We sell home-therapy equipment to rehabilitation clinics, whose stroke patients need to keep a weak left hand moving between visits. We want a soft robotic rehabilitation glove set: a driven glove, a small control box, and a glove for the healthy right hand.

1. Volume is 20,000 sets a year.
2. It fits a size M hand, up to 80 mm across the knuckles. A carer can put it on a hand that the patient can't open.
3. It curls the finger joints by at least 60°, 75° and 45° from knuckle to tip, and the two thumb joints by 40° and 50°. It brings them all back to straight.
4. Each joint gets at least 0.08 N m at full curl to close, and 0.04 N m at the straight finger to open. A full stroke takes 10 s at most.
5. The gloved hand closes round a filled glass, 60 mm across and 0.4 kg, and holds it.
6. The therapist can leave out any digit.
7. The healthy hand starts each stroke by its own movement. One hand can work the keys for power, speed and force, each at least 12 mm across.
8. The hand goes slack within 3 s at the power key, at a flat battery, and after an hour's session.
9. It runs 2 hours on a charge from a 5 V USB-C charger.
10. The box stays within 125 x 80 x 50 mm without its plugs, and either hand can work 0.8 m from it.
11. The set weighs 500 g at most, without objects to hold.
12. A digit whose drive fails can be repaired without scrapping the glove.

Our suppliers cover machining, sheet metal, die casting, textile cutting and sewing, printing, all the common plastics and rubber moulding, electronics assembly and catalogue parts.

The designer's answer:

**What the hand asks for**

There are fourteen joints: three in each finger and two in the thumb. Each must be pushed closed and pulled open. The palm has to stay free for the glass, so the drive sits on the back of the hand. The hand must go slack without power, which rules out anything that locks when its motor stops.

| Drive | Result at the brief's limits |
|---|---|
| Cords and geared motors | Closing cords run through the palm, where the glass sits; a self-locking gear needs a clutch to release |
| Air to close, springs to open | Closing must beat the spring too: 0.08 + 0.04 = 0.12 N m, or 12 N at 10 mm. On 104 mm² that is 115 kPa, above the small pump's 110 |
| Bellows with pressure and vacuum | One line works both ways and vents to slack. Chosen |

Pump, valves and cell weigh 62 + 28 + 44 = 134 g. They go in the box, and only air reaches the hand.

**Turning a push into a curl**

A chain of bellows runs along each digit, 10 mm above a cloth backing. Collars tie it to the cloth, which has to keep its length. The neoprene and jersey drawn would stretch under the bellows' 10.9 N, so each backing needs a woven tape sewn along it and on over the body to the chain's first collar. The tapes aren't in the model yet. When the bellows lengthen, the digit curls; when they shorten, it straightens. No hinge has to line up with the wearer's joints.

A finger's 210° of travel needs 10 mm x 3.67 rad = 36.7 mm of stroke, shared by the five bellows from the knuckle on. They are moulded near mid-stroke, so the empty glove rests half closed.

The straight finger under vacuum sets the bellows' size. The mean diameter is 11.5 mm and the area 104 mm².

- **Opening:** 104 mm² x 0.055 N/mm² = 5.7 N. The bellows over a finger joint is squeezed by 5.6 mm, which takes 1.1 N at 0.2 N/mm. That leaves 4.6 N x 10 mm = 0.046 N m. The little finger's knuckle and both thumb joints have a less bent bellows and get 0.052.
- **Closing:** at full curl the crests draw in and the area falls to about 97 mm², which gives 10.2 N. The thumb's folds take 0.9 N of it, leaving 0.093 N m. The fingers get slightly more.

Crests of 12 mm would leave 77 mm² and 0.031 N m to open, which is too little. The 15 mm crests still fit over a 22 mm backing.

**Holding the chain to the cloth**

At each end of a chain the air pushes with up to 10.9 N, 10 mm above the cloth. That tilts the end collar with 109 N mm. Two studs go through the cloth into a plate beneath. Over half the 7 mm foot, they share 109 / 3.5 = 31 N, about 16 N each.

The thrust enters the collar through a rib that lies in the waist of the joiner, nipple or end plug. The bellows' welds therefore don't have to grip the collar. Lids snap over the open cradles; with lids and tip cap prised off, a whole chain lifts out.

**Getting it onto a closed hand**

The body is sewn along the back only. Its palm is slit from cuff to knuckles, so a carer opens it flat and lays it round the hand. A wrap and a 25 mm wrist strap close it with hook tape. Only the fingertips go into sleeves.

**One air line, five taps**

A solenoid valve to shut off each digit would add 5 x 14 = 70 g. That takes the set from 440 to 510 g, over the limit. Instead, one hose feeds a distributor on the wrist, with a quarter-turn tap for each digit. The 15 mm handles stand 17 mm apart, so they pass each other. The taps are three-way: a shut one opens its digit to the room.

In the box, one pump and two three-way valves do everything:

| State | Pump | Glove valve | Room valve |
|---|---|---|---|
| Close | on | off | on |
| Open | on | on | off |
| Hold | off | one of the two stays on | |
| Slack | off | off | off |

With both valves off, the glove is open to the room.

**Commands and stop**

All digits move together, so the healthy hand needs to give only an on/off signal. A magnet and a reed switch on a knitted glove part when the finger bends. The power key has its own latch, which cuts pump and valves whatever the controller does, and also after an hour. The controller judges force from the pump's current.

**Pieces and processes**

At 680,000 bellows and 780,000 collars a year, moulds are the natural choice.

| Pieces | Material | Process and what it asks |
|---|---|---|
| Body panels | fabric, 2 mm | shaped on a hand last, trimmed |
| Strips, backs, sleeves, wrap, strap, keeper, band | fabric | die cut; some set over a form |
| 34 bellows, four shapes | LDPE, a soft elastomer grade | blow moulded; wall thin at the crests |
| Collars, plates, lids, caps, joiners, nipples, end plugs | HDPE | injection moulded; the fittings weld to the bellows |
| Distributor, bungs, air socket, ring retainer | PA6 | injection moulded; side cores for the bores |
| Taps, hose plug | acetal | injection moulded; no seam on the sealing faces; side cores for the taps' bore and groove |
| Tap seats; saddle | silicone; TPE | moulded |
| Housing, lid, sensor holders | ABS | injection moulded, with draft |
| Key panel | acrylic | laser cut, key rings engraved |
| Pads, filter | foam | die cut |
| Touch springs; board | spring steel; FR4 | coiled; etched and soldered |

Pump, valves, cell, hose, tubes, tees, clips, screws, feet, O-ring, connectors, reed switch, magnet, binding and hook tape, knitted glove, a 55 mm exercise ball and a polypropylene tumbler are bought.

**Hose and leads**

The hose is 4 x 6 mm polyurethane. Its plug snaps on the box and should pull off at about 20 N, which also vents the glove. The sensor lead has a 3.5 mm jack. Inside the box, plugs of 2, 3 and 4 pins can't be swapped. Their leads lie in loops, long enough for the lid to rest beside the box while they are plugged in.

**Assembly and repair**

1. Sew body, backings and sleeves while nothing stands on the cloth.
2. Sew on the saddle, press in the distributor and sew the band over it.
3. Push each chain together on the bench, weld the cuffs, snap on collars and lids, and test for leaks.
4. Put the studs through the cloth and weld the plates on, from the tip back. Fit the tubes.
5. Fill the housing, plug in the lid's board, close with four screws from below, and stick on panel and feet.

**Check against the brief**

| Need | Verdict |
|---|---|
| 20,000 a year | moulded, die-cut and bought pieces suit it; not costed |
| Fit | width met: about 90 mm inside across the knuckles; putting it on a clenched hand is to be tested, as the fingertips must still be slid into their sleeves |
| Joint travel | to be tested with the taped backings; laid out for 70/85/55° and 45/60° |
| Closing torque | missed as drawn: squirm keeps it under 0.061 N m; 0.093 N m by the sum above once the bellows are guided, to be tested |
| Opening torque | to be tested: 0.046 N m less the guides' drag, if the fold rate is reached |
| Stroke in 10 s | to be tested: about 130 mL of free air, or 3 s at the pump's free 2.5 L/min, longer under pressure |
| Glass | missed in a pinch; a full wrap is to be tested |
| Leave out a digit | met: five taps |
| Commands and keys | key size met: 14 mm; to be tested: touch through the knitted glove, and the start by the healthy hand once the controller is programmed |
| Slack in 3 s | to be tested; a digit whose tap is shut vents in about 0.5 s by the sum below |
| 2 h run | met: 8.9 Wh / 3 W = 3 h |
| Box | met: 110 x 68 x 44 mm, with socket and feet |
| Reach | met: hose about 0.9 m, lead about 1 m |
| 500 g | 440 g estimated as drawn; to be weighed with guides, tapes and pads |
| Repair | met: the chain lifts out of its collars |

**Where it is weak**

- **Thin crests.** The 0.2 N/mm rate needs a wall of about 0.7 mm at the roots and 0.1 mm at the crests. An even 0.4 mm wall would be near 0.52 N/mm and leave only 0.028 N m to open. First mouldings need burst and cycling tests.
- **Squirm.** The simple formula gives 2π x 0.2 / 20 = 63 kPa for the longest bellows at full curl, below the working 105. At 63 kPa closing gets less than 97 mm² x 0.063 N/mm² x 10 mm = 61 N mm, so the bellows need guides that keep their folds in line; their drag and weight have to be worked out. This must be tried early.
- **Thumb.** Its pad presses with 0.109 N m / 50 mm = 2.2 N at most, and only once guides let the bellows take full pressure. At a friction of 0.5 a pinch carries 2.2 N, against the glass's 3.9 N. The glass must bear on the web of the hand, or the wearer must help. The glass needs a tight rubber ring round it that rests on thumb and forefinger, since a pinch alone would take a friction of 3.9 / (2 x 2.2) = 0.9, too much to expect of wet glass. But the thumb rises more than it draws back as it opens, and would catch under such a ring, so the ring's height and width have to be worked out and tried. Practice is with a polypropylene tumbler, since a hand that goes slack drops it anyway, and a glass would break.
- **Shut taps.** Behind a plain two-way tap, a shut digit would keep its air after a stop until the carer opened it. So each tap's plug has a groove, 1 mm wide and 0.7 mm deep, that opens a shut digit to the room. The soft seat leaves about 0.6 mm² of it free. At a mean 50 m/s that passes 30 mL/s, and the longest chain's 16 mL of surplus air leaves in about 0.5 s.
- **Plates on the skin.** The collar plates lie under the cloth, and the end ones tilt under load. Their edges are rounded, but comfort needs a wearing test. A hand with little feeling gives no warning of a sore, so each plate also needs a soft pad toward the skin, which reaches past its edges and is stuck on after the weld, and the sleeves must be deepened by as much. The fingers' sleeves already touch the glass as drawn, so the grip has to be laid out anew for that.
- **Force setting.** There is no pressure sensor, so force is only as exact as the pump's current. That has to be calibrated against pressure from a full to a nearly empty cell; if the force steps overlap, the board needs a sensor.

The model that follows has no guides for the bellows, no tapes along the backings, no pads under the plates with the deeper sleeves they ask for, and no ring round the glass. Each of them holds up its release, since without it the set misses a target or can hurt the wearer.

design.py (build123d, millimetres) builds the pieces and their assembly, and ends with product, the parts list, where each made piece names the folder of its shop programs. Its other words: bodies: what moves as one, the first standing still; joins: how the copies of a body hold; joints: a tree, each at 0 in the pose drawn; stops: copies that meet at the end of a range; cables: drawn only; order: each copy with the way it comes from, and how far; show: about six seconds of the product at work; stands: false if it is held, hung or bolted down; slings: cloth or cord fast to two bodies; yearly: how many are made in a year; spec: the ratings, loads, sizes and flows of such a product; drives: what moves each axis; tools: tool points with their payload. Part 1 of 3:

FILE: design.py
"""Pneumatic hand rehabilitation set: driven glove (left hand), pump box, hose, mirror glove with its switch, and ball."""

import functools
import math

from build123d import *


def aim(origin, heading=0, pitch=0, roll=0):
    """A frame at origin whose x is turned by heading about z, raised by pitch, and rolled about itself."""
    return Pos(*origin) * Rot(0, 0, heading) * Rot(0, -pitch, 0) * Rot(roll, 0, 0)


def sin(degrees):
    return math.sin(math.radians(degrees))


def cos(degrees):
    return math.cos(math.radians(degrees))


def tan(degrees):
    return math.tan(math.radians(degrees))


# ---------------------------------------------------------------- sizes: actuator chains
# A collar's frame lies on the cloth: x toward the fingertip, z away from the hand.
CHAIN_HEIGHT = 10  # from the cloth to the bellows' axis
FOLDS, CREST_D, ROOT_D, BELLOWS_WALL = 4, 15.2, 9, 0.4
CREST_LAND, ROOT_LAND, CUFF, CUFF_D, RIM_BEVEL = 0.6, 0.3, 3, 8, 59
# The wall is blown 0.7 at the roots and 0.1 at the crests, on which the folds hinge; it is drawn at its mean
STRAIGHT_L, BELLOWS_RATE = 14, 0.2  # N/mm, in an elastomer of 90 Shore A, 40 N/mm2
BELLOWS = {"Short bellows": (11.5, 0), "Straight bellows": (STRAIGHT_L, 0), "Curved bellows": (14.7, 14), "Joint bellows": (16.8, 32)}
CLOCK_L, CLOCK_W, CLOCK_R, CLOCK_PLAY = 0.9, 2, 5.3, 0.2  # a lug under each cuff of a bent bellows lies in a notch of its collar, and sets the plane of the bend
# On the bench a blade holds each joiner by its waist, and the cuffs are pushed over its spigots, up to the blade. Hot jaws, 5 wide, weld them all round
# and close to the neck's size, so the neck is tight and fits its collar whatever the blown wall's scatter of 0.1
CUFF_BORE = CUFF_D - 2 * BELLOWS_WALL
JOINER_D, JOINER_TIP_D, JOINER_NOSE, JOINER_BORE, CLAMP_D = CUFF_BORE + 0.1, CUFF_BORE - 0.6, 1.3, 4.4, CUFF_D
COLLAR_L, COLLAR_D, CRADLE_D = 7, 13.8, 11
FOOT_W, FOOT_T, STEM_W, STEM_R = 13.2, 2.4, 3, 0.35
HOOK_DROP, HOOK_L, HOOK_CATCH, HOOK_PLAY = 3.2, 1.6, 0.55, 0.15  # the lid's hooks catch under the cradle's ledges, so far below the axis
HOOK_ROOM = 0.2  # over the cradle's rim and the welded neck: a lid can go so far past its catch
NECK_D = CLAMP_D - HOOK_ROOM
WAIST_D, THRUST_BORE, THRUST_W = 6.2, 6.4, 0.8  # a rib in the cradle lies in the waist of joiner, nipple or end plug, and takes the pressure's thrust
END_FLANGE_D, END_FLANGE_T = 10.5, 1.2  # nipple and end plug bear on their collar's outer face against the vacuum's pull
# Two studs of each foot pass through the cloth and are welded ultrasonically into a plate under it: each holds 100 N against a pull of 16
STUD_D, STUD_PITCH, STUD_HOLE, PLATE_T, PLATE_R = 2.8, 7.5, 3, 1.4, 2
SHEAR, SHEAR_L = 0.3, 1  # each ultrasonic weld is a shear joint: it is moulded so much too tight across, over this length, and that melts
CAP_L, CAP_W, CAP_WALL, CAP_EDGE, CAP_HOOK_L = 10, 15.4, 1.7, 1.8, 4.5
BARB_L, BARB_D, BARB_NECK, BARB_TIP, BARB_BORE = 7, 3.9, 3.6, 3.1, 1.8  # for tube of 3 mm bore
BRANCH_D, BRANCH_BORE = 5, 3

# ---------------------------------------------------------------- sizes: driven glove
# The glove's frame lies on the axis of the grip: x from wrist to fingers, y toward the back of the hand, z toward the thumb.
GLOVE = aim((-53, 137, 80), 5, -17, 20)
CLOTH, SLEEVE_CLOTH, STRAP_CLOTH, BINDING_CLOTH, HOOK_TAPE, SUNK = 2, 1.5, 1.5, 0.8, 0.8, 0.1  # cloth is drawn tight into what lies under it
# Sections of the body: x, palm side, back, little-finger side, thumb side, y of the upper and of the lower ridge, swell of the thumb's ball
HAND = [
    (-160, -61, -13, -24, 37, -37, -37, 0),
    (-134, -63, -10, -28, 38, -32, -33, 0),
    (-112, -65, -4, -37, 39, -24, -28, 0),
    (-90, -59, 4, -41, 41, -15, -18, 2),
    (-68, -47, 20, -45, 44, -5, -5, 7),
    (-46, -35, 37, -48, 46, 7, 9, 7),
]
FULLNESS, SWELL_AT, SWELL_SPREAD = 2.4, 136, 13  # the swell's angles from the back of the hand; it brings the body out to the thumb's seam
CUFF_X, FRONT_X, SEAM_X = -158, -50, -79  # the seam parts black from orange
GUSSET_X, WEB_X, WEB_Y, KNUCKLE_Y, PALM_Z, BINDING_W = -70, -62, -16, 18, 20, 6
# The body is sewn along the back of the hand only. Its palm is slit from cuff to knuckles, so it opens flat and is laid round the hand
SLIT, BACK_SEAM, BACK_SEAM_HEADING = 3, (-104, 3, 0), 23  # the slit's angle about that seam
LOWER = aim(BACK_SEAM, BACK_SEAM_HEADING, 0, SLIT) * Rot(0, 0, -BACK_SEAM_HEADING)
# The wrap is sewn to the little finger's side; its tongue crosses the slit and hooks on the loop face of the thumb's side
WRAP = aim((-106.5, -60.5, 24), -92, -62, -11)  # at the tongue's tip: x round the hand, z away from it
WRAP_TURN, TURN_FLAT, WRAP_TONGUE_W, WRAP_ROOT_W = 14, 5, 44, 50
WRAP_RUN = [2, (44, 39), TURN_FLAT, Rot(0, 0, -WRAP_TURN), TURN_FLAT, (22, 52), 5, (28, 33), 2]  # flats, (radius, angle) of curves, and turns in the cloth's plane
WRAP_PATCH_AT, WRAP_PATCH_L, WRAP_PATCH_W = 4, 18, 22
# The strap is sewn to the body behind the wrap, comes through a keeper, and is drawn tight and hooked on the tongue
STRAP_W, STRAP_TIP, STRAP_Y, STRAP_RUN = 25, 4, 6, [*WRAP_RUN, (8, 40), (-8, -25), 5]
STRAP_LIFT = HOOK_TAPE - SUNK + STRAP_CLOTH
PATCH_AT, PATCH_L, PATCH_W = 11, 17, 12
KEEPER_AT, KEEPER_W, KEEPER_CLOTH, KEEPER_RUN = 76, 8, 1, [1.3, (2, 90), STRAP_W - 1, (2, 90), 0.6]

# Each digit: its knuckle collar, its straight bellows on the back of the hand, and the bellows from the knuckle on
LONG = ["Joint bellows", "Curved bellows", "Joint bellows", "Curved bellows", "Joint bellows"]
DIGITS = {
    "index": (aim((-32.7, 46.1, 28.6), 36.8, 21.3, -85.5), ["Straight bellows"] * 3, LONG),
    "middle": (aim((-20.9, 49.2, 8.1), 27.1, 10.4, -85), ["Straight bellows"] * 2, LONG),
    "ring": (aim((-27.5, 49.3, -17.1), 34.8, -1.8, -88.5), ["Straight bellows"] * 2, LONG),
    "little": (aim((-43.1, 32.9, -35.1), 30.5, -13, -96), ["Straight bellows"], ["Curved bellows", *LONG[1:]]),
    "thumb": (aim((-93.2, -32.8, 38.7), 11.7, 2.7, 15), ["Short bellows"] * 3, ["Curved bellows", "Straight bellows", "Curved bellows"]),
}
FINGERS = list(DIGITS)[:4]
THUMB_LEAN, THUMB_TWIST = -126, -1  # the glass spreads the thumb: its first bellows bends sideways
ROOT_TWISTS = {"ring": -7.5, "little": -13}  # the collars on the back of the hand follow its slope, while the fingers curl side by side
STRIP_W, STRIP_ROOT_W = 22, 15
LAP_W, LAP_L, LAP_GAP = 18, 6.5, 2.5  # the upper layer ends so far before the collar
LAP_RUN = [LAP_L, (-CLOTH, -41), (2 * CLOTH, 50)]
THREAD_D, STITCH_PITCH, STITCH_W = 0.6, 1.5, 2.4  # black zigzag on the orange cloth
BINDING_STITCH, DART = 1.5, [(-121, -49, 33.4), (-115.5, -53.5, 30.2), (-110, -57.4, 26), (-104.5, -59.3, 21.6)]  # from a binding's inner edge; the seam across the thumb's ball
# Fingertips: width, depth of the sleeve under the backing, and the bellows that lie over it
SLEEVES = {"Finger": (STRIP_W, 15, LONG[3:]), "Thumb": (29, 19, DIGITS["thumb"][2][1:])}
SLEEVE_OF = {**dict.fromkeys(FINGERS, "Finger"), "thumb": "Thumb"}
SLEEVE_R, SLEEVE_SUNK, BACK_END, PAD_DEPTH = 8, 0.4, 12, 8  # the seam pinches the sleeve's rim; cloth beyond the last collar's middle; the pad under it
# Axes: which bellows from the knuckle, how far from its middle, angle as drawn, whole range, degrees a second
FINGER_AXES = {"knuckle": (0, -2, 39, 70, 25), "middle": (2, 3, 46, 85, 30), "end": (4, -3, 39, 55, 20)}
LITTLE_AXES = {**FINGER_AXES, "knuckle": (0, -2, 21, 70, 25)}
THUMB_AXES = {"knuckle": (0, 0, 12, 45, 18), "end": (2, -3, 14, 60, 22)}
PRESSURE, VACUUM = 0.105, 0.055  # N/mm2
BELLOWS_AREA = math.pi / 4 * ((CREST_D + ROOT_D) / 2 - 1.5 * BELLOWS_WALL) ** 2
PAYLOAD = 0.4  # kg, a filled glass

# Distributor with a tap for each digit
DISTRIBUTOR = aim((-143, -1.5, -11), 8, -11, -92)
GALLERY_L, GALLERY_D, GALLERY_BORE, KEEL, KEEL_L, KEEL_W = 64, 8, 5, 9, 32, 2.4
# Its keel stands in the slot of a soft saddle, which is sewn on round its edge and spreads 5 N to 4 kPa on the wrist
SADDLE_X, SADDLE_Y, SADDLE_L, SADDLE_W, SADDLE_R, SADDLE_T, SADDLE_RIB, SADDLE_GRIP = 7, -12, 28, 46, 8, 2, 7, 0.2
BUNG_L, BUNG_HEAD_D, BUNG_HEAD_T, BUNG_BORE = 3, 6.4, 1, 2.6  # welded ultrasonically into each end of the gallery
PORT_PITCH, PORT_D, TAP_X = 17, 5.2, 12.4
BARREL_D, BARREL_BORE, BARREL_LOW, BARREL_TOP = 9.6, 6.6, -4, 5.6
TAP_D, TAP_PLAY, TAP_END_D = 4.6, 0.2, 4.2
# A dry silicone seat seals each tap and holds its setting with 20 to 45 N mm; its wall is squeezed by a sixth
SEAT_L, SEAT_SQUEEZE, SEAT_HOLE, SEAT_KEY_W, SEAT_KEY_H = 5.4, 0.2, 2.2, 1.2, 0.6
# The handles are short enough to pass each other
HANDLE_L, HANDLE_W, HANDLE_H, HANDLE_Z, TAP_HUB_D, TAP_FLANGE_D = PORT_PITCH - 2, 3, 3, 10, 4.4, BARREL_D
TAP_TURN, LUG_W, LUG_H = 90, 2, 2  # a lug under the flange runs in a notch of the barrel, and stops the tap open and shut
TAP_VENT_W, TAP_VENT_T = 1, 0.7  # a groove from the seat's hole up to that notch opens a shut digit to the room
TAP_CLIP_D, TAP_CLIP_OUT, TAP_CLIP_T = 3.2, 7, 0.6  # DIN 6799
BARB_X = TAP_X + BARREL_D / 2 + 1
PORT_YS = {digit: (k - 1.5) * PORT_PITCH for k, digit in enumerate(FINGERS)}
PORTS = {**{digit: aim((0, y, 0)) for digit, y in PORT_YS.items()}, "thumb": aim((0, PORT_YS["index"], 0), 180)}
HOSE_PORT, HOSE_PORT_X = aim((0, PORT_YS["ring"], 0), 180), 10
THUMB_TUBE_OVER, TUBE_BEND = (-176, -20, 40), 9  # the thumb's tube arches over the wrist, just behind the cuff
BAND_W, BAND_BEND = 14, 6
BAND_LEGS = [(80, 15.5), (130, 30)]  # angle and length, on the thumb's and on the little finger's side

HOSE_D, HOSE_BORE = 6, 4  # polyurethane, stretched by a fifth on its barbs: it holds 50 N, more than the plug's catch
HOSE_BARB_L, HOSE_BARB_D, HOSE_BARB_NECK, HOSE_BARB_TIP, HOSE_BARB_BORE = 9, 4.8, 4.4, 4.1, 2.4
HOSE_WAY = [(114, 19), (126, 32), (143, 67), (150, 110), (147, 159), (135, 201), (115, 243), (86, 277), (32, 314), (-24, 341), (-80, 360), (-162, 360), (-235, 305)]  # on the table

GLASS = Pos(-53.6, 130.7, 40)
GLASS_H, GLASS_FOOT_D, GLASS_RIM_D, GLASS_WALL, GLASS_FLOOR, GLASS_BEAD_Z = 132, 57, 62.5, 2, 7, 121
GLASS_BEAD_D, GLASS_BEADS, GLASS_BEAD_FROM, GLASS_BEAD_GAP, PUNT_D, PUNT_H = 2.6, 3, 44, 22, 13, 1

# ---------------------------------------------------------------- sizes: pump box
FOOT_D, FOOT_H, FOOT_SUNK, FOOT_X, FOOT_Y = 8, 1.5, 0.5, 30, 22
BOX = Pos(0, 0, FOOT_H - FOOT_SUNK)
BOX_L, BOX_W, BOX_H, BOX_R, WALL = 105, 68, 43, 13, 2
SEAM_Z, BOX_DRAFT, DRAFT, PIN_DRAFT, RIM, RIM_EDGE = 36, 2, 1, 0.6, 2, 1.2
RIM_T, LIP_H, LIP_T, LIP_PLAY = 1.2, 2, 1.1, 0.2  # the lid's lip lies inside the housing's rim
LID_WALL = RIM_T + LIP_PLAY + LIP_T
PANEL_T, PANEL_PLAY = 1, 0.2
CEILING_Z = BOX_H - PANEL_T - WALL
KEY_D, KEY_PITCH, KEY_X0, KEY_LINE, KEY_DEPTH = 14, 17.3, -32.6, 0.6, 0.3
KEY_XS = [KEY_X0 + k * KEY_PITCH for k in range(3)]
LAMP_Y, LAMP_HOLE = 10, 2  # a lamp shines through the smoked panel beside each key
TOWERS = [(sx * 41.5, sy * 23) for sx in (-1, 1) for sy in (-1, 1)]
TOWER_Z, TOWER_D, TOWER_BORE, BOSS_D = 28, 8.2, 5.4, 5
CASE_SCREW, CASE_SCREW_L, BOARD_SCREW, BOARD_SCREW_L, PILOT, PILOT_Z = 2.5, 10, 2.2, 8, 0.8, CEILING_Z + 0.7
RIB, INSIDE_R = 1.2, 0.6
PUMP_X, PUMP_Y, PUMP_Z = -27, -15.5, 17  # the face of the pump's head
PUMP_HEAD_D, PUMP_HEAD_L, MOTOR_D, MOTOR_L, NOZZLE_PITCH, TERMINAL_PITCH, TERMINAL_L = 27, 27, 24.4, 31, 14, 16, 3
PAD_T, PAD_R, SLEEVE_L, SLEEVE_TURN, FOAM_SQUEEZE, CRADLE_XS = 2, 1, 26, 350, 0.6, (7, 24)
CRADLE_YS = (-26, -10.5)
STOP_Z, STOP_W, BUTTRESS_L, BUTTRESS_PITCH = 6.5, 10, 5, 5  # a stop at each end of the pump
NOZZLE_L, NOZZLE_D, NOZZLE_BORE, TUBE_D, TUBE_BORE = 6, 3, 1.8, 4.5, 2.5
VALVE_X, LANE_Y, VALVE_L, VALVE_W, VALVE_HEAD_L, VALVE_PITCH, VALVE_TAGS = -7, 7, 24, 12, 8, 6, [(4.3, 1.5), (4.3, 4)]
VALVE_ZS = (PUMP_Z - NOZZLE_PITCH / 2, PUMP_Z + NOZZLE_PITCH / 2)  # the glove's valve, and the room's
GUIDE_X, GUIDE_L, GUIDE_Z = 0, 8, 22
TEE_D, TEE_ANGLE, TEE_STEM, TEE_ARM, PUMP_TUBE_BEND = 4.2, 30, 2, 5, 9
CELL_X, CELL_Y, CELL_L, CELL_T, CELL_H, CELL_R = -3, 24.3, 66, 12, 27, 2.5
BAY_L, BAY_Z, BAY_PLAY, CLAMP_PITCH = 56, 22, 0.3, 4  # the cell lies between flat walls, and two ribs of the lid hold it between two pads
VENT_X, VENT_Y, VENT_L, VENT_W, VENT_PITCH, FILTER_L, FILTER_W = 41, -4.5, 8, 1.6, 4, 13, 15
SOCKET_X, SOCKET_D, SOCKET_L, SOCKET_FLANGE_D, SOCKET_FLANGE_T, SOCKET_BORE, SOCKET_DEPTH = 51.2, 10, 8.5, 12.6, 1.5, 6.1, 12.6
SOCKET_FLATS, SOCKET_PLAY = 8.4, 0.16  # two flats key it in the wall against 500 N mm
SOCKET_SEAT, SOCKET_CLIP_D, SOCKET_CLIP_OUT, SOCKET_CLIP_T = 2, 8, 16, 1  # DIN 6799
SOCKET_MOUTH, SOCKET_NECK_D, BEAD_D, BEAD_AT, BEAD_W, BEAD_BACK, LEAD_IN = 6, 8.4, 9.8, 1.3, 0.6, 55, 30  # the bead lies so far behind the mouth; angles of its ramps
PLUG_NOSE_D, PLUG_NOSE_L, PLUG_PIN_D, PLUG_BODY_D, PLUG_STOP_D, PLUG_GRIP_L, PLUG_BORE = 5.9, 12.2, 3.2, 6.4, 8, 10.3, 1.6
# Two arms catch behind the bead: 8 N pushes the plug on and 20 N pulls it off, against 2.5 N from the air
ARM_T, ARM_W, ARM_CATCH, ARM_PLAY, YOKE_T = 1.4, 5, 0.6, 0.1, 2
TAIL_L, TAIL_T, TAIL_RIBS, TAIL_RIB_H, PLUG_ROLL = 10, 2, 3, 0.6, -45  # the fingers take the plug by ribbed tails behind the yoke, which leaves the hooks free
ORING_BORE, ORING_CORD, ORING_AT, ORING_GROOVE, ORING_GROOVE_D = 3, 1.5, 10.4, 2.1, 5.6  # it lies in the socket, squeezed by a fifth on the plug's seamless pin
RETAINER_L, RETAINER_HEAD_T, RETAINER_BORE = 2, 1, 3.5  # a bush is welded in ahead of it: a square shoulder of 1 mm, two thirds of its cord
BOARD_X0, BOARD_X1, BOARD_Y0, BOARD_Y1, BOARD_T, BOARD_R, BOARD_HOLE = -42.5, 50, -9.5, 20, 1.6, 1, 2.6
BOARD_NOTCH_X0, BOARD_NOTCH_X1, BOARD_NOTCH_Y = -35, 33, 18  # its edge keeps clear of the cell
BOARD_HOLES = [(x, y) for x in (-39, 38) for y in (-6, 16)]
JACK_Y, JACK_AXIS, JACK_L, JACK_W, JACK_NOSE_D, JACK_NOSE_L, JACK_D = 3, 2.5, 12, 6, 5, 2.4, 3.5  # 3.5 mm jack
JACK_PEGS, JACK_PEG_D = (1.45, 8.45), 1.5  # from the board's edge
BOARD_TOP = SEAM_Z - JACK_AXIS
BOARD_Z = BOARD_TOP - BOARD_T
USB_Y, USB_MOUTH_X, USB_L, USB_W, USB_H, PORT_PLAY = 14, 51.2, 6.9, 8.94, 3.26, 0.25  # USB-C receptacle
USB_GRIP_W, USB_GRIP_H = 12.35, 6.5  # USB-C: the largest moulding of a plug
SPRING_D, SPRING_WIRE, SPRING_COILS, SPRING_FREE = 8, 0.4, 4, 9
LEAD_PITCH, HEADER_W, HEADER_H, HEADER_WALL, LEAD_PLUG_OUT, LEAD_GRIP, WIRE_D = 2, 4.5, 6, 0.5, 2, 0.05, 1  # JST PH
HEADERS = {"valves": (30, 6.5, 4), "pump": (30, 0.5, 2), "cell": (30, 12.5, 3)}  # x, y, pins: no two plugs are alike
PROP_X, PROP_L = 24.3, 5  # a rib of the lid backs the board beside the valves' socket
# Each lead is about 100 long, so the lid lies upside down beside the box while it is plugged, which takes 80. It is then laid in a loop, its wires one above the other
WIRE_PITCH, LEAD_LOOPS = 1.2, {
    "glove valve": [(36, 6, 15), (40, 0, 16), (37.5, -12, 15.5), (43, -14.5, 16), (46.5, -8, 16.5), (46, 8, 15), (42.5, 16, 11.5), (31, 14, 9)],
    "room valve": [(36.5, 6, 17.5), (41, 0, 18.5), (37.5, -10, 18.5), (43, -15.5, 18.5), (48, -9, 18.5), (46.5, 8, 19), (40, 16.5, 17.5), (28.5, 16, 19)],
    "cell": [(34, 11.5, 18), (40.5, 7, 19.5), (35.5, -11, 25), (43, -18, 25), (47.5, -9, 26), (47, 11.5, 24), (38, 17.5, 25)],
    "pump": [(36, -4, 10.5), (41.5, -6, 9.5), (47, -8, 7.5), (47.5, -15.5, 5), (39, -17, 5.5), (33.5, -9.5, 10), (45.5, -6, 12), (47, -13.5, 8.5), (44.5, -16.5, 9)],
}
CELL_TAGS = [(20.5, z) for z in (22, 24, 26)]

# ---------------------------------------------------------------- sizes: mirror glove
# Its frame stands on the table under the ball: y along the hand, x toward the knuckles.
MIRROR = aim((29, -115, 0), -48)
KNIT, KNIT_FULLNESS = 1.2, 2.3
BALL_Z, BALL_D, BALL_CORE_D, BALL_WALL, SPIKES, SPIKE_ROOT_D, SPIKE_TIP_D = 58, 55, 44, 1.5, 150, 4.6, 2
# Sections of the knitted body: y, from and to in x, from and to in z
FIST = [(-112, -44, 17, 22, 84), (-84, -39, 33, 19, 88), (-62, -40, 51, 16, 92), (-44, -36, 56, 14, 94), (-28, -24, 48, 21, 92), (-18, -6, 38, 34, 84)]
KNIT_CUFF, CUFF_RIBS, CUFF_RIB_H = [(-168, -61, -6, 24, 80), (-140, -50, 7, 23, 81), FIST[0]], 36, 0.7
HOLLOW, HOLLOW_R = (8, -18, 92), 17  # between thumb and index finger
# Its digits: x, y, z and radius at each joint
KNIT_DIGITS = [
    [(-12, -84, 62, 15), (-20, -50, 74, 16.5), (-22, -21, 81, 15), (-23, 6, 81, 14)],
    [(30, -62, 70, 14), (40, -33, 79, 13.5), (37, 3, 81, 12.5), (20, 24, 78, 11.5), (2, 28, 75, 9)],
    [(36, -56, 55, 14), (44, -24, 58, 12), (38, 12, 59, 11), (17, 34, 57, 10), (-3, 37, 55, 9)],
    [(32, -58, 40, 13), (39, -26, 39, 11.5), (33, 8, 39, 10.5), (14, 28, 38, 9.5), (-5, 31, 37, 8.5)],
    [(24, -62, 28, 11), (30, -34, 24, 10), (25, -6, 22, 9.5), (10, 11, 21, 8.5), (-4, 14, 22, 8)],
]
HOLDER = aim((53.8, -11.8, 79.3), 106, 0, 90)  # x toward the fingertip, z away from the finger
HOLDER_L, HOLDER_W, HOLDER_AXIS, HOLDER_WALL, HOLDER_EDGE = 17, 9, 10, 1.5, 0.8
REED_D, REED_L, REED_OUT, GLUE_PLAY = 6, 31, 13, 0.2  # the switch is slid to its switching point before it is glued
THREAD_HOLE_D, THREAD_HOLE_Y, THREAD_HOLE_Z = 1, 2.5, 1.4
MAGNET_HOLDER = aim((41.3, 20, 79.4), 130, 0, 92)
MAGNET_D, MAGNET_T, MAGNET_HOLDER_L, MAGNET_AXIS = 5, 3, 6, 4.5
LEAD_D, JACK_PIN_L, JACK_BODY_D, JACK_BODY_L, JACK_RELIEF_D, JACK_RELIEF_L, JACK_RIBS = 3, 14, 8, 14, 6, 10, 4
LEAD_WAY = [(103, 2, 35), (135, 0, 28), (160, -4, 19), (177, -16, 10), (176, -30, 4), (158, -38, 1.6), (137, -42, 1.6), (90, -40, 1.6), (47, -41, 1.6), (31, -49, 1.6), (26, -62, 1.6),
            (16, -92, 1.6), (-8, -110, 1.6), (-25, -105, 1.6), (-40, -92, 1.6), (-56, -92, 1.6), (-69, -106, 1.6), (-78, -133, 1.6), (-90, -165, 1.6),
            (-140, -162, 1.6), (-200, -140, 1.6), (-243, -170, 1.6), (-215, -215, 1.6), (-150, -214, 1.6), (-85, -200, 1.6), (-35, -186, 8), (-4, -182, 22), (18, -192, 42), (38, -194, 56), (54, -188, 70)]


# ---------------------------------------------------------------- actuator chains
def arc(length, angle, height=0.0):
    """The move along a curve that bends toward the hand; length counts at that height over the cloth."""
    if not angle:
        return Pos(length, 0, 0)
    radius = length / math.radians(angle) - height
    return Pos(0, 0, -radius) * Rot(0, angle, 0) * Pos(0, 0, radius)


def twist(angle):
    """A turn about the bellows' axis."""
    return Pos(0, 0, CHAIN_HEIGHT) * Rot(angle, 0, 0) * Pos(0, 0, -CHAIN_HEIGHT)


def cloth_curve(bellows):
    """Radius and angle of the cloth under a bent bellows, or its length under a straight one."""
    length, angle = BELLOWS[bellows]
    return (length / math.radians(angle) - CHAIN_HEIGHT, angle) if angle else length


HALF_COLLAR = Pos(COLLAR_L / 2, 0, 0)
ON_AXIS = Pos(0, 0, CHAIN_HEIGHT)


@functools.cache
def chain(digit):
    """Frames of a digit's collars, and kind and frame of its bellows, from the inlet to the tip, in the glove's frame."""
    knuckle, back, front = DIGITS[digit]
    twists = {0: (0, -ROOT_TWISTS.get(digit, 0)), len(back): (THUMB_LEAN, THUMB_TWIST) if digit == "thumb" else (0, 0)}
    collars, bellows = [knuckle * twist(ROOT_TWISTS.get(digit, 0)) * Pos(-sum(BELLOWS[kind][0] + COLLAR_L for kind in back), 0, 0)], []
    for k, kind in enumerate(back + front):
        lean, turn = twists.get(k, (0, 0))
        start = collars[-1] * HALF_COLLAR * twist(lean)
        bellows.append((kind, start))
        collars.append(start * arc(*BELLOWS[kind], CHAIN_HEIGHT) * twist(turn - lean) * HALF_COLLAR)
    return collars, bellows


def bellows_end(kind, side):
    """The frame on the axis at the root of a cuff, with x toward its rim."""
    length, angle = BELLOWS[kind]
    return arc(side * length / 2, side * angle / 2, CHAIN_HEIGHT) * ON_AXIS * Rot(0, 0, 90 - 90 * side)


def bellows_rings(kind, wall=0.0, neck=0.0):
    """Plane and radius at each edge of the folds, about the bellows' middle, on the outside or one wall further in; neck lengthens the cuffs."""
    length, angle = BELLOWS[kind]
    pitch, root = length / FOLDS, ROOT_D / 2
    ring = lambda s, radius, shift=0, lift=0: (Plane(arc(s - length / 2, angle * (s / length - 0.5), CHAIN_HEIGHT) * Pos(shift, 0, CHAIN_HEIGHT + lift) * Plane.YZ.location), radius)
    # All kinds have the same flank, and so the same rate. The folds open on the outside of a bend and close on its inside; the wall stays the same
    straight_run, run = ((each / FOLDS - CREST_LAND - ROOT_LAND) / 2 for each in (STRAIGHT_L, length))
    crest = root + math.sqrt((CREST_D / 2 - root) ** 2 + straight_run**2 - run**2)
    spread = crest * math.radians(angle) / length
    closed, flank, opened = (math.degrees(math.atan2(crest - root, run * (1 + side * spread))) for side in (-1, 0, 1))
    toe, land = wall * sin(flank), 0.45 * CREST_LAND * (1 - spread)
    low, high = (crest - (wall - land * sin(slope)) / cos(slope) for slope in (closed, opened))
    rings = []
    for middle in ((k + 0.5) * pitch for k in range(FOLDS)):
        sides = []
        for side in (-1, 1):
            foot, top = middle + side * (pitch - ROOT_LAND) / 2, middle + side * CREST_LAND / 2
            inside = [ring(foot, root - wall, -side * toe / 3), ring(foot, root - wall * cos(flank), -side * toe), ring(top, (low + high) / 2, -side * land, (high - low) / 2)]
            sides.append(inside if wall else [ring(foot, root), ring(top, crest)])
        rings += sides[0] + sides[1][::-1]
    cuff, bore = (CUFF + neck, -wall), CUFF_D / 2 - wall
    return [*(ring(0, bore, -out) for out in cuff), *(rings[1:-1] if wall else rings), *(ring(length, bore, out) for out in cuff[::-1])]


def folded(rings):
    with BuildPart() as solid:
        for plane, radius in rings:
            with BuildSketch(plane):
                Circle(radius)
        loft(ruled=True)
    return solid.part


def clock_lug(wall=0.0):
    """The lug at the root of a cuff, from the end fold's flank to the collar's notch."""
    with BuildPart() as lug:
        with BuildSketch(Plane.XY.offset(wall - CLOCK_R)):
            with Locations((CLOCK_L - wall, 0)):
                RectangleRounded(CLOCK_L + 1 - wall, CLOCK_W - 2 * wall, 0.7 - wall, align=(Align.MAX, Align.CENTER))
        extrude(amount=CLOCK_R - CUFF_BORE / 2 + 0.3 - wall if wall else CLOCK_R - CUFF_D / 2 + 0.2)
    return lug.part


def bellows_body(kind, wall=0.0, neck=0.0):
    """The bellows as a solid, or the room that lies one wall further in."""
    folds, lugs = folded(bellows_rings(kind, wall, neck)), [bellows_end(kind, side) * clock_lug(wall) for side in (-1, 1) if BELLOWS[kind][1]]
    with BuildPart() as body:
        add([folds, *lugs])
    return body.part


@functools.cache
def make_bellows(kind):
    outside, inside = bellows_body(kind), bellows_body(kind, BELLOWS_WALL, 1)
    facing = turned([(CUFF + more / tan(RIM_BEVEL), CUFF_D / 2 + more) for more in (-1, 0.5)])
    with BuildPart() as bellows:
        add(outside)
        add([inside, *(bellows_end(kind, side) * facing for side in (-1, 1) if BELLOWS[kind][1])], mode=Mode.SUBTRACT)
    return bellows.part


def make_short_bellows():
    return make_bellows("Short bellows")


def make_straight_bellows():
    return make_bellows("Straight bellows")


def make_curved_bellows():
    return make_bellows("Curved bellows")


def make_joint_bellows():
    return make_bellows("Joint bellows")


def turned(outline, about="x"):
    """A round body about x or z, from (along, radius) points."""
    with BuildPart() as body:
        with BuildSketch(Plane.XY if about == "x" else Plane.ZX):
            Polygon((outline[0][0], 0), *outline, (outline[-1][0], 0), align=None)
        revolve(axis=Axis.X if about == "x" else Axis.Z)
    return body.part


def barb(x, length=BARB_L, d=BARB_D, neck=BARB_NECK, tip=BARB_TIP):
    """The outline of a hose barb that starts at x."""
    return [(x, neck / 2), (x + 0.5 * length, neck / 2), (x + 0.6 * length, d / 2), (x + length, tip / 2)]


def hose_barb(x):
    return barb(x, HOSE_BARB_L, HOSE_BARB_D, HOSE_BARB_NECK, HOSE_BARB_TIP)


WAIST_X = COLLAR_L / 2 - CUFF  # a cuff's rim stops here, from the middle of its collar
CUFF_SPIGOT = [(WAIST_X, WAIST_D / 2), (WAIST_X, JOINER_D / 2), (COLLAR_L / 2 - JOINER_NOSE, JOINER_D / 2), (COLLAR_L / 2, JOINER_TIP_D / 2)]
END_BODY = [(-COLLAR_L / 2 - END_FLANGE_T, BARB_NECK / 2), (0.1 - COLLAR_L / 2 - END_FLANGE_T, END_FLANGE_D / 2), (-COLLAR_L / 2, END_FLANGE_D / 2), (-COLLAR_L / 2, NECK_D / 2),
            (-WAIST_X, NECK_D / 2), (-WAIST_X, WAIST_D / 2), *CUFF_SPIGOT]


def joiner_bore(floor):
    return turned([(floor, JOINER_BORE / 2), (COLLAR_L / 2, JOINER_BORE / 2 + (COLLAR_L / 2 - floor) * tan(DRAFT))])


def make_joiner():
    body, bore = turned([*((-x, radius) for x, radius in CUFF_SPIGOT[::-1]), *CUFF_SPIGOT]), joiner_bore(-COLLAR_L / 2)
    with BuildPart() as joiner:
        add(body)
        add(bore, mode=Mode.SUBTRACT)
    return joiner.part


NIPPLE_X = COLLAR_L / 2 + END_FLANGE_T  # the root of its barb, behind the middle of its collar


def make_inlet_nipple():
    body = turned([*((-x, radius) for x, radius in barb(NIPPLE_X)[::-1]), *END_BODY[1:]])
    bores = [joiner_bore(-COLLAR_L / 2), turned([(-NIPPLE_X - BARB_L, BARB_BORE / 2), (-COLLAR_L / 2, BARB_BORE / 2 - 0.1)])]
    with BuildPart() as nipple:
        add(body)
        add(bores, mode=Mode.SUBTRACT)
    return nipple.part


def make_end_plug():
    body, core = turned(END_BODY), joiner_bore(-COLLAR_L / 2)
    with BuildPart() as plug:
        add(body)
        add(core, mode=Mode.SUBTRACT)
    return plug.part


def clock_notches(leans, sides=(-1, 1)):
    """Room in a collar's faces for the lug of a bellows that leans so far from the cloth."""
    with BuildPart() as notch:
        with BuildSketch(Plane.YZ.offset(COLLAR_L / 2 - CLOCK_L - CLOCK_PLAY)):
            Rectangle(CLOCK_W + CLOCK_PLAY, CLOCK_R + 2 * CLOCK_PLAY, align=(Align.CENTER, Align.MAX))
        extrude(amount=COLLAR_L / 2, taper=-DRAFT)
    return [ON_AXIS * Rot(lean, 0, 0) * Rot(0, 0, 90 - 90 * side) * notch.part for lean in leans for side in sides]


STUDS = [(0, side * STUD_PITCH / 2) for side in (-1, 1)]


def make_collar():
    """Foot, stem and the open cradle in which a joiner lies."""
    notches, stud = clock_notches([0]), turned([(0.2 - CLOTH - PLATE_T, STUD_D / 2 - 0.3), (0.5 - CLOTH - PLATE_T, STUD_D / 2), (FOOT_T / 2, STUD_D / 2)], "z")
    with BuildPart() as collar:
        with BuildSketch(Plane.YZ) as outline:
            with Locations((0, CHAIN_HEIGHT)):
                Circle(CRADLE_D / 2)
                Rectangle(CRADLE_D, CRADLE_D, align=(Align.CENTER, Align.MIN), mode=Mode.SUBTRACT)
                Rectangle(CRADLE_D, HOOK_DROP, align=(Align.CENTER, Align.MAX))
            Rectangle(STEM_W, CHAIN_HEIGHT, align=(Align.CENTER, Align.MIN))
            Rectangle(FOOT_W, FOOT_T, align=(Align.CENTER, Align.MIN))
            fillet([v for v in outline.vertices() if abs(abs(v.X) - STEM_W / 2) < 0.01], STEM_R)
            with Locations((0, CHAIN_HEIGHT)):
                Circle(CLAMP_D / 2, mode=Mode.SUBTRACT)
            chamfer([v for v in outline.vertices() if v.Y > CHAIN_HEIGHT - 0.01], 0.3)
        extrude(amount=COLLAR_L / 2, both=True, taper=PIN_DRAFT)
        with BuildSketch(Plane.YZ):
            with Locations((0, CHAIN_HEIGHT)):
                Circle((CLAMP_D + CRADLE_D) / 4)
                Circle(THRUST_BORE / 2, mode=Mode.SUBTRACT)
            Rectangle(CRADLE_D, CHAIN_HEIGHT - 0.5, align=(Align.CENTER, Align.MIN), mode=Mode.INTERSECT)
        extrude(amount=THRUST_W / 2, both=True, taper=PIN_DRAFT)
        with Locations(*STUDS):
            add(stud)
        add(notches, mode=Mode.SUBTRACT)
    return collar.part


def arch(width, axis, floor=0.0):
    """A round-topped outline that stands on floor, with its centre at the height axis."""
    with BuildSketch() as outline:
        with Locations((0, axis)):
            Circle(width / 2)
            Rectangle(width, width, align=(Align.CENTER, Align.MAX), mode=Mode.SUBTRACT)
        with Locations((0, floor)):
            Rectangle(width, axis - floor, align=(Align.CENTER, Align.MIN))
    return outline.sketch


def cradle_room(more=0.0):
    """The room inside a lid or a cap, wider by more: the upper half of the clamp, the cradle, and the two hooks with their lead-in."""
    side, hook, foot = CRADLE_D / 2 + HOOK_PLAY + more, CRADLE_D / 2 - HOOK_CATCH + more, FOOT_W / 2 + HOOK_PLAY + more
    rim, ledge, clamp = CHAIN_HEIGHT + HOOK_ROOM + more, CHAIN_HEIGHT - HOOK_DROP - more, CLAMP_D / 2 + more
    half = [(clamp, rim), (side, rim), (side, ledge), (hook, ledge), (hook, ledge - 0.3), (side + 0.1, ledge - HOOK_L), (side + 0.1, ledge - HOOK_L - 0.3), (foot, FOOT_T + 0.4), (foot, -1)]
    with BuildSketch() as room:
        with BuildLine():
            Polyline(*half, *((-y, z) for y, z in half[::-1]))
            ThreePointArc((-clamp, rim), (0, CHAIN_HEIGHT + clamp), (clamp, rim))
        make_face()
    return room.sketch


def make_collar_lid():
    """It snaps over the cradle with about 20 N, and is prised off to change a digit's chain of bellows."""
    outline, room, notches = arch(COLLAR_D, CHAIN_HEIGHT, CHAIN_HEIGHT - HOOK_DROP - HOOK_L), cradle_room(), clock_notches([-THUMB_LEAN, THUMB_LEAN])
    with BuildPart() as lid:
        with BuildSketch(Plane.YZ):
            add(outline)
            add(room, mode=Mode.SUBTRACT)
        extrude(amount=COLLAR_L / 2, both=True, taper=PIN_DRAFT)
        add(notches, mode=Mode.SUBTRACT)
    return lid.part


def plug_slot(past=0.0):
    """The slot in a cap for the end plug's flange. It is open toward the cloth, and cuts the hooks back from the stiff front wall."""
    front, back, width = CAP_L - CAP_WALL - COLLAR_L / 2, COLLAR_L / 2 - HOOK_PLAY, CRADLE_D + 3 * HOOK_PLAY
    outline, relief = Plane.YZ * arch(width, CHAIN_HEIGHT, -past), CAP_HOOK_L - COLLAR_L / 2
    top, ledge, lean = CHAIN_HEIGHT + CRADLE_D, CHAIN_HEIGHT - HOOK_DROP / 2, lambda z: (CHAIN_HEIGHT - z) * tan(PIN_DRAFT)
    with BuildPart() as slot:
        with BuildSketch(Plane.XZ):
            Polygon((front + lean(-past), -past), (front + lean(top), top), (back - lean(top), top), (back - lean(ledge), ledge), (relief, ledge), (relief - lean(-past), -past), align=None)
        extrude(amount=width, both=True)
        extrude(outline, CAP_L, dir=(1, 0, 0), mode=Mode.INTERSECT)
    return slot.part


def cap_room():
    sections = [Plane.YZ.offset(x) * cradle_room(-x * tan(PIN_DRAFT)) for x in (-COLLAR_L / 2, COLLAR_L / 2 + HOOK_PLAY)]
    with BuildPart() as room:
        loft(sections, ruled=True)
    return room.part


def make_tip_cap():
    """The lid of a digit's last collar: a hood that covers cradle, foot and end plug."""
    outside, rooms = Plane.YZ.offset(-COLLAR_L / 2) * arch(CAP_W, CHAIN_HEIGHT), [cap_room(), plug_slot()]
    with BuildPart() as cap:
        extrude(outside, CAP_L, dir=(1, 0, 0), taper=PIN_DRAFT)
        fillet(cap.faces().sort_by(Axis.X)[-1].edges().sort_by(Axis.Z)[1:], CAP_EDGE)
        add(rooms, mode=Mode.SUBTRACT)
    return cap.part


def make_collar_plate():
    with BuildPart() as plate:
        with BuildSketch(Plane.XY.offset(-CLOTH)):
            RectangleRounded(COLLAR_L, FOOT_W, PLATE_R)
        extrude(amount=-PLATE_T)
        fillet(plate.faces().sort_by(Axis.Z)[0].edges(), PLATE_T / 2)  # it lies on the skin
        with BuildSketch(Plane.XY.offset(-CLOTH)):
            with Locations(*STUDS):
                Circle((STUD_D - SHEAR) / 2)
        extrude(amount=-PLATE_T, mode=Mode.SUBTRACT)
    return plate.part


# ---------------------------------------------------------------- cloth of the driven glove
def hand_point(row, turn):
    """The point of a section at an angle from the back of the hand toward the thumb."""
    x, palm, back, low, high, upper, lower, swell = row
    c, s = cos(turn), sin(turn)
    out = Vector(0, c, s) * swell * math.exp(-(((turn % 360 - SWELL_AT) / SWELL_SPREAD) ** 2))
    ridge, full = upper if s > 0 else lower, (abs(c) ** FULLNESS + abs(s) ** FULLNESS) ** (-1 / FULLNESS)
    return out + Vector(x, ridge + ((back if c > 0 else palm) - ridge) * abs(c) * full, (high if s > 0 else low) * abs(s) * full)


def hand_curve(k, first, last, out):
    """Section k between two angles, moved out square to the skin."""
    before, after, points = HAND[max(k - 1, 0)], HAND[min(k + 1, len(HAND) - 1)], []
    for turn in range(first, last + 1, 10):
        along = (hand_point(HAND[k], turn + 1) - hand_point(HAND[k], turn - 1)).normalized()
        normal = Vector(0, along.Z, -along.Y)
        slope = (hand_point(after, turn) - hand_point(before, turn)).dot(normal) / (after[0] - before[0])
        point = hand_point(HAND[k], turn) + normal * out * math.hypot(1, slope)
        points.append(Vector(point.X, point.Y, 0) if turn % 180 == 0 else point)
    if last - first == 360:
        return Edge.make_spline(points[:-1], periodic=True, parameters=list(range(len(points))))
    return Edge.make_spline(points, parameters=list(range(len(points))))


@functools.cache
def hand_layer(first, last, inner, outer):
    """Cloth between two distances from the glove's skin, from the cuff to the knuckles; with inner None, all that lies under it."""
    with BuildPart() as layer:
        sections = []
        for k in range(len(HAND)):
            a = hand_curve(k, first, last, outer)
            if last - first == 360:
                edges = [a]
            elif inner is None:
                edges = [a, Edge.make_line(a @ 1, a @ 0)]
            else:
                b = hand_curve(k, first, last, inner)
                edges = [a, Edge.make_line(a @ 1, b @ 1), b.reversed(), Edge.make_line(b @ 0, a @ 0)]
            sections.append(Face(Wire(edges)))
        loft(sections)
    return layer.part


def trimmed(shape, x=(-400, 400), y=(-400, 400), z=(-400, 400)):
    """What lies of a shape between straight cuts."""
    with BuildPart() as panel:
        add(shape)
        with Locations((x[0], y[0], z[0])):
            Box(x[1] - x[0], y[1] - y[0], z[1] - z[0], align=Align.MIN, mode=Mode.INTERSECT)
    return panel.part


def stud_spots(frames):
    return [at * Pos(*stud) for at in frames for stud in STUDS]


def punched(cloth, frames):
    """Cloth with a hole for each stud of the collars in these frames."""
    with BuildPart() as piece:
        add(cloth)
        with Locations(*stud_spots(frames)):
            Cylinder(STUD_HOLE / 2, 5 * CLOTH, mode=Mode.SUBTRACT)
    return piece.part


BODY_COLLARS = [at for digit in DIGITS for at in chain(digit)[0] if at.position.X < (GUSSET_X if digit == "thumb" else FRONT_X + STUD_HOLE)]


def make_upper_panel():
    return punched(trimmed(hand_layer(0, 180, -CLOTH, 0), x=(CUFF_X, SEAM_X)), BODY_COLLARS)


def make_lower_panel():
    front, cuff = (x - LOWER.position.X for x in (FRONT_X, CUFF_X))
    return punched(trimmed(LOWER.inverse() * hand_layer(170, 370, -CLOTH, 0), x=(cuff, front), z=(-400, 0)), [LOWER.inverse() * at for at in BODY_COLLARS])


def web_cloth():
    return trimmed(hand_layer(0, 180, -CLOTH, 0), x=(SEAM_X, WEB_X), y=(WEB_Y, 400))


def make_web_panel():
    return punched(web_cloth(), BODY_COLLARS)


def make_knuckle_panel():
    return punched(trimmed(hand_layer(0, 180, -CLOTH, 0), x=(WEB_X, FRONT_X), y=(KNUCKLE_Y, 400)), BODY_COLLARS)


def make_thumb_gusset():
    return punched(trimmed(hand_layer(0, 180, -CLOTH, 0), x=(SEAM_X, GUSSET_X), y=(-400, WEB_Y), z=(PALM_Z, 400)), BODY_COLLARS)


def make_palm_panel():
    return trimmed(hand_layer(0, 180, -CLOTH, 0), x=(SEAM_X, FRONT_X), y=(-400, WEB_Y), z=(-400, PALM_Z))


def binding_tape(first, last, x):
    return trimmed(hand_layer(first, last, -SUNK, BINDING_CLOTH), x=(x, x + BINDING_W))


def make_cuff_binding():
    """It runs from one side of the slit round the back of the wrist to the other."""
    return binding_tape(190, 540, CUFF_X)


def make_palm_binding():
    return binding_tape(190, 300, FRONT_X - BINDING_W)


def make_thumb_binding():
    return trimmed(binding_tape(140, 180, FRONT_X - BINDING_W), z=(0, PALM_Z))


def span(part):
    """The length of one part of a run, on the cloth's outer face."""
    return part[0] * math.radians(part[1]) if isinstance(part, tuple) else 0 if isinstance(part, Location) else part


def run_length(run):
    return sum(map(span, run))


def on_run(run, s):
    """The frame on the outer face of a strip, at the length s along it."""
    at = Location()
    for part in run:
        length = min(s, span(part))
        at *= part if isinstance(part, Location) else arc(length, math.degrees(length / part[0]) if isinstance(part, tuple) else 0)
        s -= length
        if s < 1e-9:
            break
    return at * Pos(s, 0, 0)


def run_frames(run):
    """Frames at the start of each flat and curve of a run, and at its end."""
    return [on_run(run, run_length(run[:k])) for k in range(len(run) + 1)]


def flat_cut(run, thickness, rows, lift=0.0, ruled=False):
    """Cloth that is cut flat and laid along a run, with its outer face so far above it; rows give (s, from y, to y)."""
    with BuildPart() as cloth:
        for s, y0, y1 in rows:
            with BuildSketch(Plane(on_run(run, s) * Pos(0, y0, lift) * Plane.YZ.location)):
                Rectangle(y1 - y0, thickness, align=(Align.MIN, Align.MAX))
        loft(ruled=ruled)
    return cloth.part


WRAP_L, TURN_AT = run_length(WRAP_RUN), run_length(WRAP_RUN[:3])


def across_turn(run, thickness, rows, lift=0.0):
    """Cloth along the wrap's run: its tongue, the flat in which the run turns, and its root."""
    before, after = [row for row in rows if row[0] < TURN_AT], [row for row in rows if row[0] > TURN_AT]
    lengths = [flat_cut(run, thickness, some, lift) for some in (before, [before[-1], after[0]], after)]
    with BuildPart() as cloth:
        add(lengths)
    return cloth.part


def tongue(tip, width, end, end_width, middle=lambda s: 0):
    """Rows of a strip along the wrap's run, from its round tip to a square end."""
    radius = width / 2
    rows = [(tip + radius * (1 - cos(turn)), radius * sin(turn)) for turn in range(10, 81, 10)]
    for first, last in ((tip + radius, TURN_AT - TURN_FLAT), (TURN_AT + TURN_FLAT, end)):
        count = math.ceil((last - first) / 1.5)
        rows += [(s, radius + (end_width - width) / 2 * (s - tip - radius) / (end - tip - radius)) for s in (first + (last - first) * k / count for k in range(count + 1))]
    return [(s, middle(s) - half, middle(s) + half) for s, half in rows]


def strap_middle(s):
    """The strap is cut straight, so it leaves the wrap's middle where that turns."""
    return STRAP_Y + max(TURN_AT - s, 0) * tan(WRAP_TURN)


def wrap_rows(inset=0.0):
    return tongue(inset, WRAP_TONGUE_W - 2 * inset, WRAP_L - inset, WRAP_ROOT_W - 2 * inset)


def strap_rows():
    return tongue(STRAP_TIP, STRAP_W, run_length(STRAP_RUN), STRAP_W, strap_middle)


def make_palm_wrap():
    return across_turn(WRAP_RUN, CLOTH, wrap_rows())


def make_wrap_binding():
    tape, field = across_turn(WRAP_RUN, BINDING_CLOTH, wrap_rows(), BINDING_CLOTH - SUNK), across_turn(WRAP_RUN, 2 * CLOTH, wrap_rows(BINDING_W), CLOTH)
    with BuildPart() as binding:
        add(tape)
        add(field, mode=Mode.SUBTRACT)
    return binding.part


def hook_patch(start, length, width, lift, middle=lambda s: 0):
    return flat_cut(WRAP_RUN, HOOK_TAPE, [(s, middle(s) - width / 2, middle(s) + width / 2) for s in (start + k * length / 4 for k in range(5))], lift)

def make_wrap_patch():
    return hook_patch(WRAP_PATCH_AT, WRAP_PATCH_L, WRAP_PATCH_W, -CLOTH)


def make_strap_patch():
    return hook_patch(PATCH_AT, PATCH_L, PATCH_W, STRAP_LIFT - STRAP_CLOTH, strap_middle)


def make_wrist_strap():
    return across_turn(STRAP_RUN, STRAP_CLOTH, strap_rows(), STRAP_LIFT)


def make_strap_keeper():
    return strip(KEEPER_W, KEEPER_CLOTH, KEEPER_RUN)


def swept(section, run):
    """A section in the y-z plane, drawn along flats and round curves."""
    with BuildPart() as strip:
        for at, part in zip(run_frames(run), run):
            if isinstance(part, tuple):
                revolve(at * section, Axis((0, 0, -part[0]), (0, 1, 0)).located(at), part[1])
            else:
                extrude(at * section, part, dir=Plane(at).x_dir)
    return strip.part


def strip(width, thickness, run):
    with BuildSketch(Plane.YZ) as section:
        Rectangle(width, thickness, align=(Align.CENTER, Align.MAX))
    return swept(section.sketch.face(), run)


UPPER_LAP = (cloth_curve(LONG[1])[0], math.degrees((span(cloth_curve(LONG[1])) - LAP_GAP) / cloth_curve(LONG[1])[0]))
FINGER_RUN = [*LAP_RUN, COLLAR_L, cloth_curve(LONG[2]), COLLAR_L, UPPER_LAP]
FROM_TONGUE = (run_frames(LAP_RUN)[-1] * HALF_COLLAR).inverse()  # from a collar to the end of the tongue behind it


def knuckle_run(digit):
    return [COLLAR_L / 2, cloth_curve(DIGITS[digit][2][0]), COLLAR_L, UPPER_LAP]


def tongue_of(run):
    return LAP_RUN if run[:len(LAP_RUN)] == LAP_RUN else []


def collar_lengths(run):
    """How far along a backing its collars stand: one on each second part of its run."""
    first = len(tongue_of(run))
    return [run_length(run[:first + 1]) - COLLAR_L / 2, *(run_length(run[:k]) + COLLAR_L / 2 for k in range(first + 2, len(run), 2))]


def backing(width, run):
    """A length of a digit's backing, with its tongue if it has one."""
    first = len(tongue_of(run))
    lengths = [run_frames(run)[first] * strip(width, CLOTH, run[first:]), *([strip(LAP_W, CLOTH, LAP_RUN)] if first else [])]
    with BuildPart() as cloth:
        add(lengths)
    return cloth.part


def on_backing(run):
    return [on_run(run, s) for s in collar_lengths(run)]


def strip_root(digit):
    """The flat of a knuckle strip behind its knuckle collar: it narrows to the seam with the body."""
    frame = Plane(DIGITS[digit][0])
    seam = lambda y: (FRONT_X - frame.from_local_coords((0, y, -CLOTH / 2)).X) / frame.x_dir.X
    return [(0, STRIP_W / 2), (seam(STRIP_ROOT_W / 2), STRIP_ROOT_W / 2), (seam(-STRIP_ROOT_W / 2), -STRIP_ROOT_W / 2), (0, -STRIP_W / 2)]


ROOT_COLLAR = -STRAIGHT_L - COLLAR_L  # the collar behind the knuckle's


def knuckle_strip(digit):
    run, root = knuckle_run(digit), strip_root(digit)
    bent = backing(STRIP_W, run)
    with BuildPart() as cloth:
        add(bent)
        with BuildSketch():
            Polygon(*root, align=None)
        extrude(amount=CLOTH, dir=(0, 0, -1))
    return punched(cloth.part, [Pos(ROOT_COLLAR, 0, 0), *on_backing(run)])


def make_index_strip():
    return knuckle_strip("index")


def make_middle_strip():
    return knuckle_strip("middle")


def make_ring_strip():
    return knuckle_strip("ring")


def make_little_strip():
    return knuckle_strip("little")


def make_finger_strip():
    return punched(backing(STRIP_W, FINGER_RUN), on_backing(FINGER_RUN))


def sleeve_run(kind):
    """The backing over a sleeve, up to its round end."""
    run = [COLLAR_L / 2]
    for bellows in SLEEVES[kind][2]:
        run += [cloth_curve(bellows), COLLAR_L]
    return [*run[:-1], COLLAR_L / 2 + BACK_END - SLEEVES[kind][0] / 2]


BACK_RUNS = {"Finger": [*LAP_RUN, *sleeve_run("Finger")[2:]], "Thumb": sleeve_run("Thumb")}


def tip_back(kind):
    width, run = SLEEVES[kind][0], BACK_RUNS[kind]
    bent = backing(width, run)
    with BuildPart() as cloth:
        add(bent)
        with BuildSketch(Plane(run_frames(run)[-1])):
            Circle(width / 2)
            Rectangle(width, width, align=(Align.MAX, Align.CENTER), mode=Mode.SUBTRACT)
        extrude(amount=-CLOTH)
    return punched(cloth.part, on_backing(run))


def make_finger_back():
    return tip_back("Finger")


def make_thumb_back():
    return tip_back("Thumb")


@functools.cache
def sleeve_pattern(kind):
    """The palm piece of a fingertip: a U, whose rim follows the backing until its belly meets the tip. Gives its place, run and rows."""
    (width, depth, _), run = SLEEVES[kind], sleeve_run(kind)
    belly, side, middle = width - 2 * SLEEVE_R, depth - SLEEVE_R, SLEEVE_R - SLEEVE_CLOTH / 2
    length = run_length(run) + math.sqrt(width**2 - belly**2) / 2 - SLEEVE_CLOTH
    under = [on_run(run, length * k / 100) * Pos(0, 0, SLEEVE_SUNK - CLOTH) for k in range(101)]
    chord = under[-1].position - under[0].position
    axis = aim(under[0].position, 0, math.degrees(math.atan2(chord.Z, chord.X) + math.asin((side + middle) / chord.length)))
    rim = [(axis.inverse() * at).position for at in under]

    def reach(drop):
        a, b = next((a, b) for a, b in zip(rim[-2::-1], rim[::-1]) if -a.Z <= drop + 1e-6)
        return a.X + (b.X - a.X) * (drop + a.Z) / (a.Z - b.Z)

    half = [(side * k / 4, side * k / 4) for k in range(4)] + [(side + SLEEVE_R * math.radians(turn), side + middle * sin(turn)) for turn in range(0, 91, 15)]
    u = [side, (SLEEVE_R, 90), belly, (SLEEVE_R, 90), side]
    half += [(half[-1][0] + belly * k / 4, side + middle) for k in (1, 2)]
    rows = [(s, 0, max(reach(drop), SLEEVE_CLOTH)) for s, drop in half + [(run_length(u) - s, drop) for s, drop in half[-2::-1]]]
    return axis * Plane((0, -width / 2, 0), x_dir=(0, 0, -1), z_dir=(0, -1, 0)).location, u, rows


def sleeve(kind):
    _, run, rows = sleeve_pattern(kind)
    length = math.ceil(max(reach for _, _, reach in rows)) + 1
    trough, outline = Pos(0, length / 2, 0) * strip(length, SLEEVE_CLOTH, run), flat_cut(run, 2 * SLEEVE_CLOTH, [(s, -1, reach) for s, _, reach in rows], SLEEVE_CLOTH / 2, ruled=True)
    with BuildPart() as pocket:
        add(trough)
        add(outline, mode=Mode.INTERSECT)
    return pocket.part


def make_finger_sleeve():
    return sleeve("Finger")


def make_thumb_sleeve():
    return sleeve("Thumb")


BAND_RUN = [BAND_LEGS[0][1], (BAND_BEND, BAND_LEGS[0][0]), GALLERY_L - 2, (BAND_BEND, BAND_LEGS[1][0]), BAND_LEGS[1][1]]


def make_distributor_band():
    return strip(BAND_W, STRAP_CLOTH, BAND_RUN)


def make_glass():
    foot, rim = GLASS_FOOT_D / 2, GLASS_RIM_D / 2
    with BuildPart() as bead:
        with BuildSketch(Plane.XZ):
            with Locations((foot + (rim - foot) * GLASS_BEAD_Z / GLASS_H, GLASS_BEAD_Z)):
                Circle(GLASS_BEAD_D / 2)
        revolve(axis=Axis.Z, revolution_arc=360 / GLASS_BEADS - GLASS_BEAD_GAP)
    punt = turned([(0, PUNT_D / 2), (PUNT_H, PUNT_D / 2 - 2 * PUNT_H)], "z")
    with BuildPart() as glass:
        with BuildSketch(Plane.XZ) as section:
            Polygon((0, 0), (foot, 0), (rim, GLASS_H), (rim - GLASS_WALL, GLASS_H), (foot - GLASS_WALL, GLASS_FLOOR), (0, GLASS_FLOOR), align=None)
            fillet([v for v in section.vertices() if v.X > 1 and v.Y < GLASS_H / 2], 5)
            fillet([v for v in section.vertices() if v.Y > GLASS_H / 2], 0.9)
        revolve(axis=Axis.Z)
        with PolarLocations(0, GLASS_BEADS, GLASS_BEAD_FROM):
            add(bead.part)
        add(punt, mode=Mode.SUBTRACT)
    return glass.part


# ---------------------------------------------------------------- air lines
def distributor_bores():
    """Each half of the gallery, and the bore from it through each port."""
    half = turned([(0, GALLERY_BORE / 2 - GALLERY_L / 2 * tan(PIN_DRAFT)), (GALLERY_L / 2 - BUNG_L, GALLERY_BORE / 2), (GALLERY_L, GALLERY_BORE / 2)])
    port = lambda bore, mouth: turned([(0, bore / 2 - mouth * tan(PIN_DRAFT)), (mouth, bore / 2), (2 * mouth + 10, bore / 2 + 0.3)])
    ports = {digit: at * port(BARB_BORE, BARB_X + BARB_L) for digit, at in PORTS.items()}
    return [Rot(0, 0, turn) * half for turn in (90, -90)], {**ports, "hose": HOSE_PORT * port(HOSE_BARB_BORE, HOSE_PORT_X + HOSE_BARB_L)}


def tap_room():
    """The bore of a barrel, with the keyway of its seat, the hole in its floor, and the notch in which the tap's lug runs."""
    floor, bore, hole = -SEAT_L / 2, lambda z: BARREL_BORE / 2 + z * tan(PIN_DRAFT), (TAP_D + TAP_PLAY) / 2
    round_part = turned([(BARREL_LOW, hole), (floor, hole), (floor, bore(floor)), (BARREL_TOP - 0.3, bore(BARREL_TOP)), (BARREL_TOP, bore(BARREL_TOP) + 0.3)], "z")
    keyway = rib(0, BARREL_BORE / 2, floor, BARREL_TOP, SEAT_KEY_W, 2 * SEAT_KEY_H)
    with BuildPart() as room:
        add([round_part, keyway])
        with Locations((-LUG_W / 2, -LUG_W / 2, BARREL_TOP - LUG_H)):
            Box(BARREL_D * 0.7, BARREL_D * 0.7, 2 * LUG_H, align=Align.MIN)
    return room.part
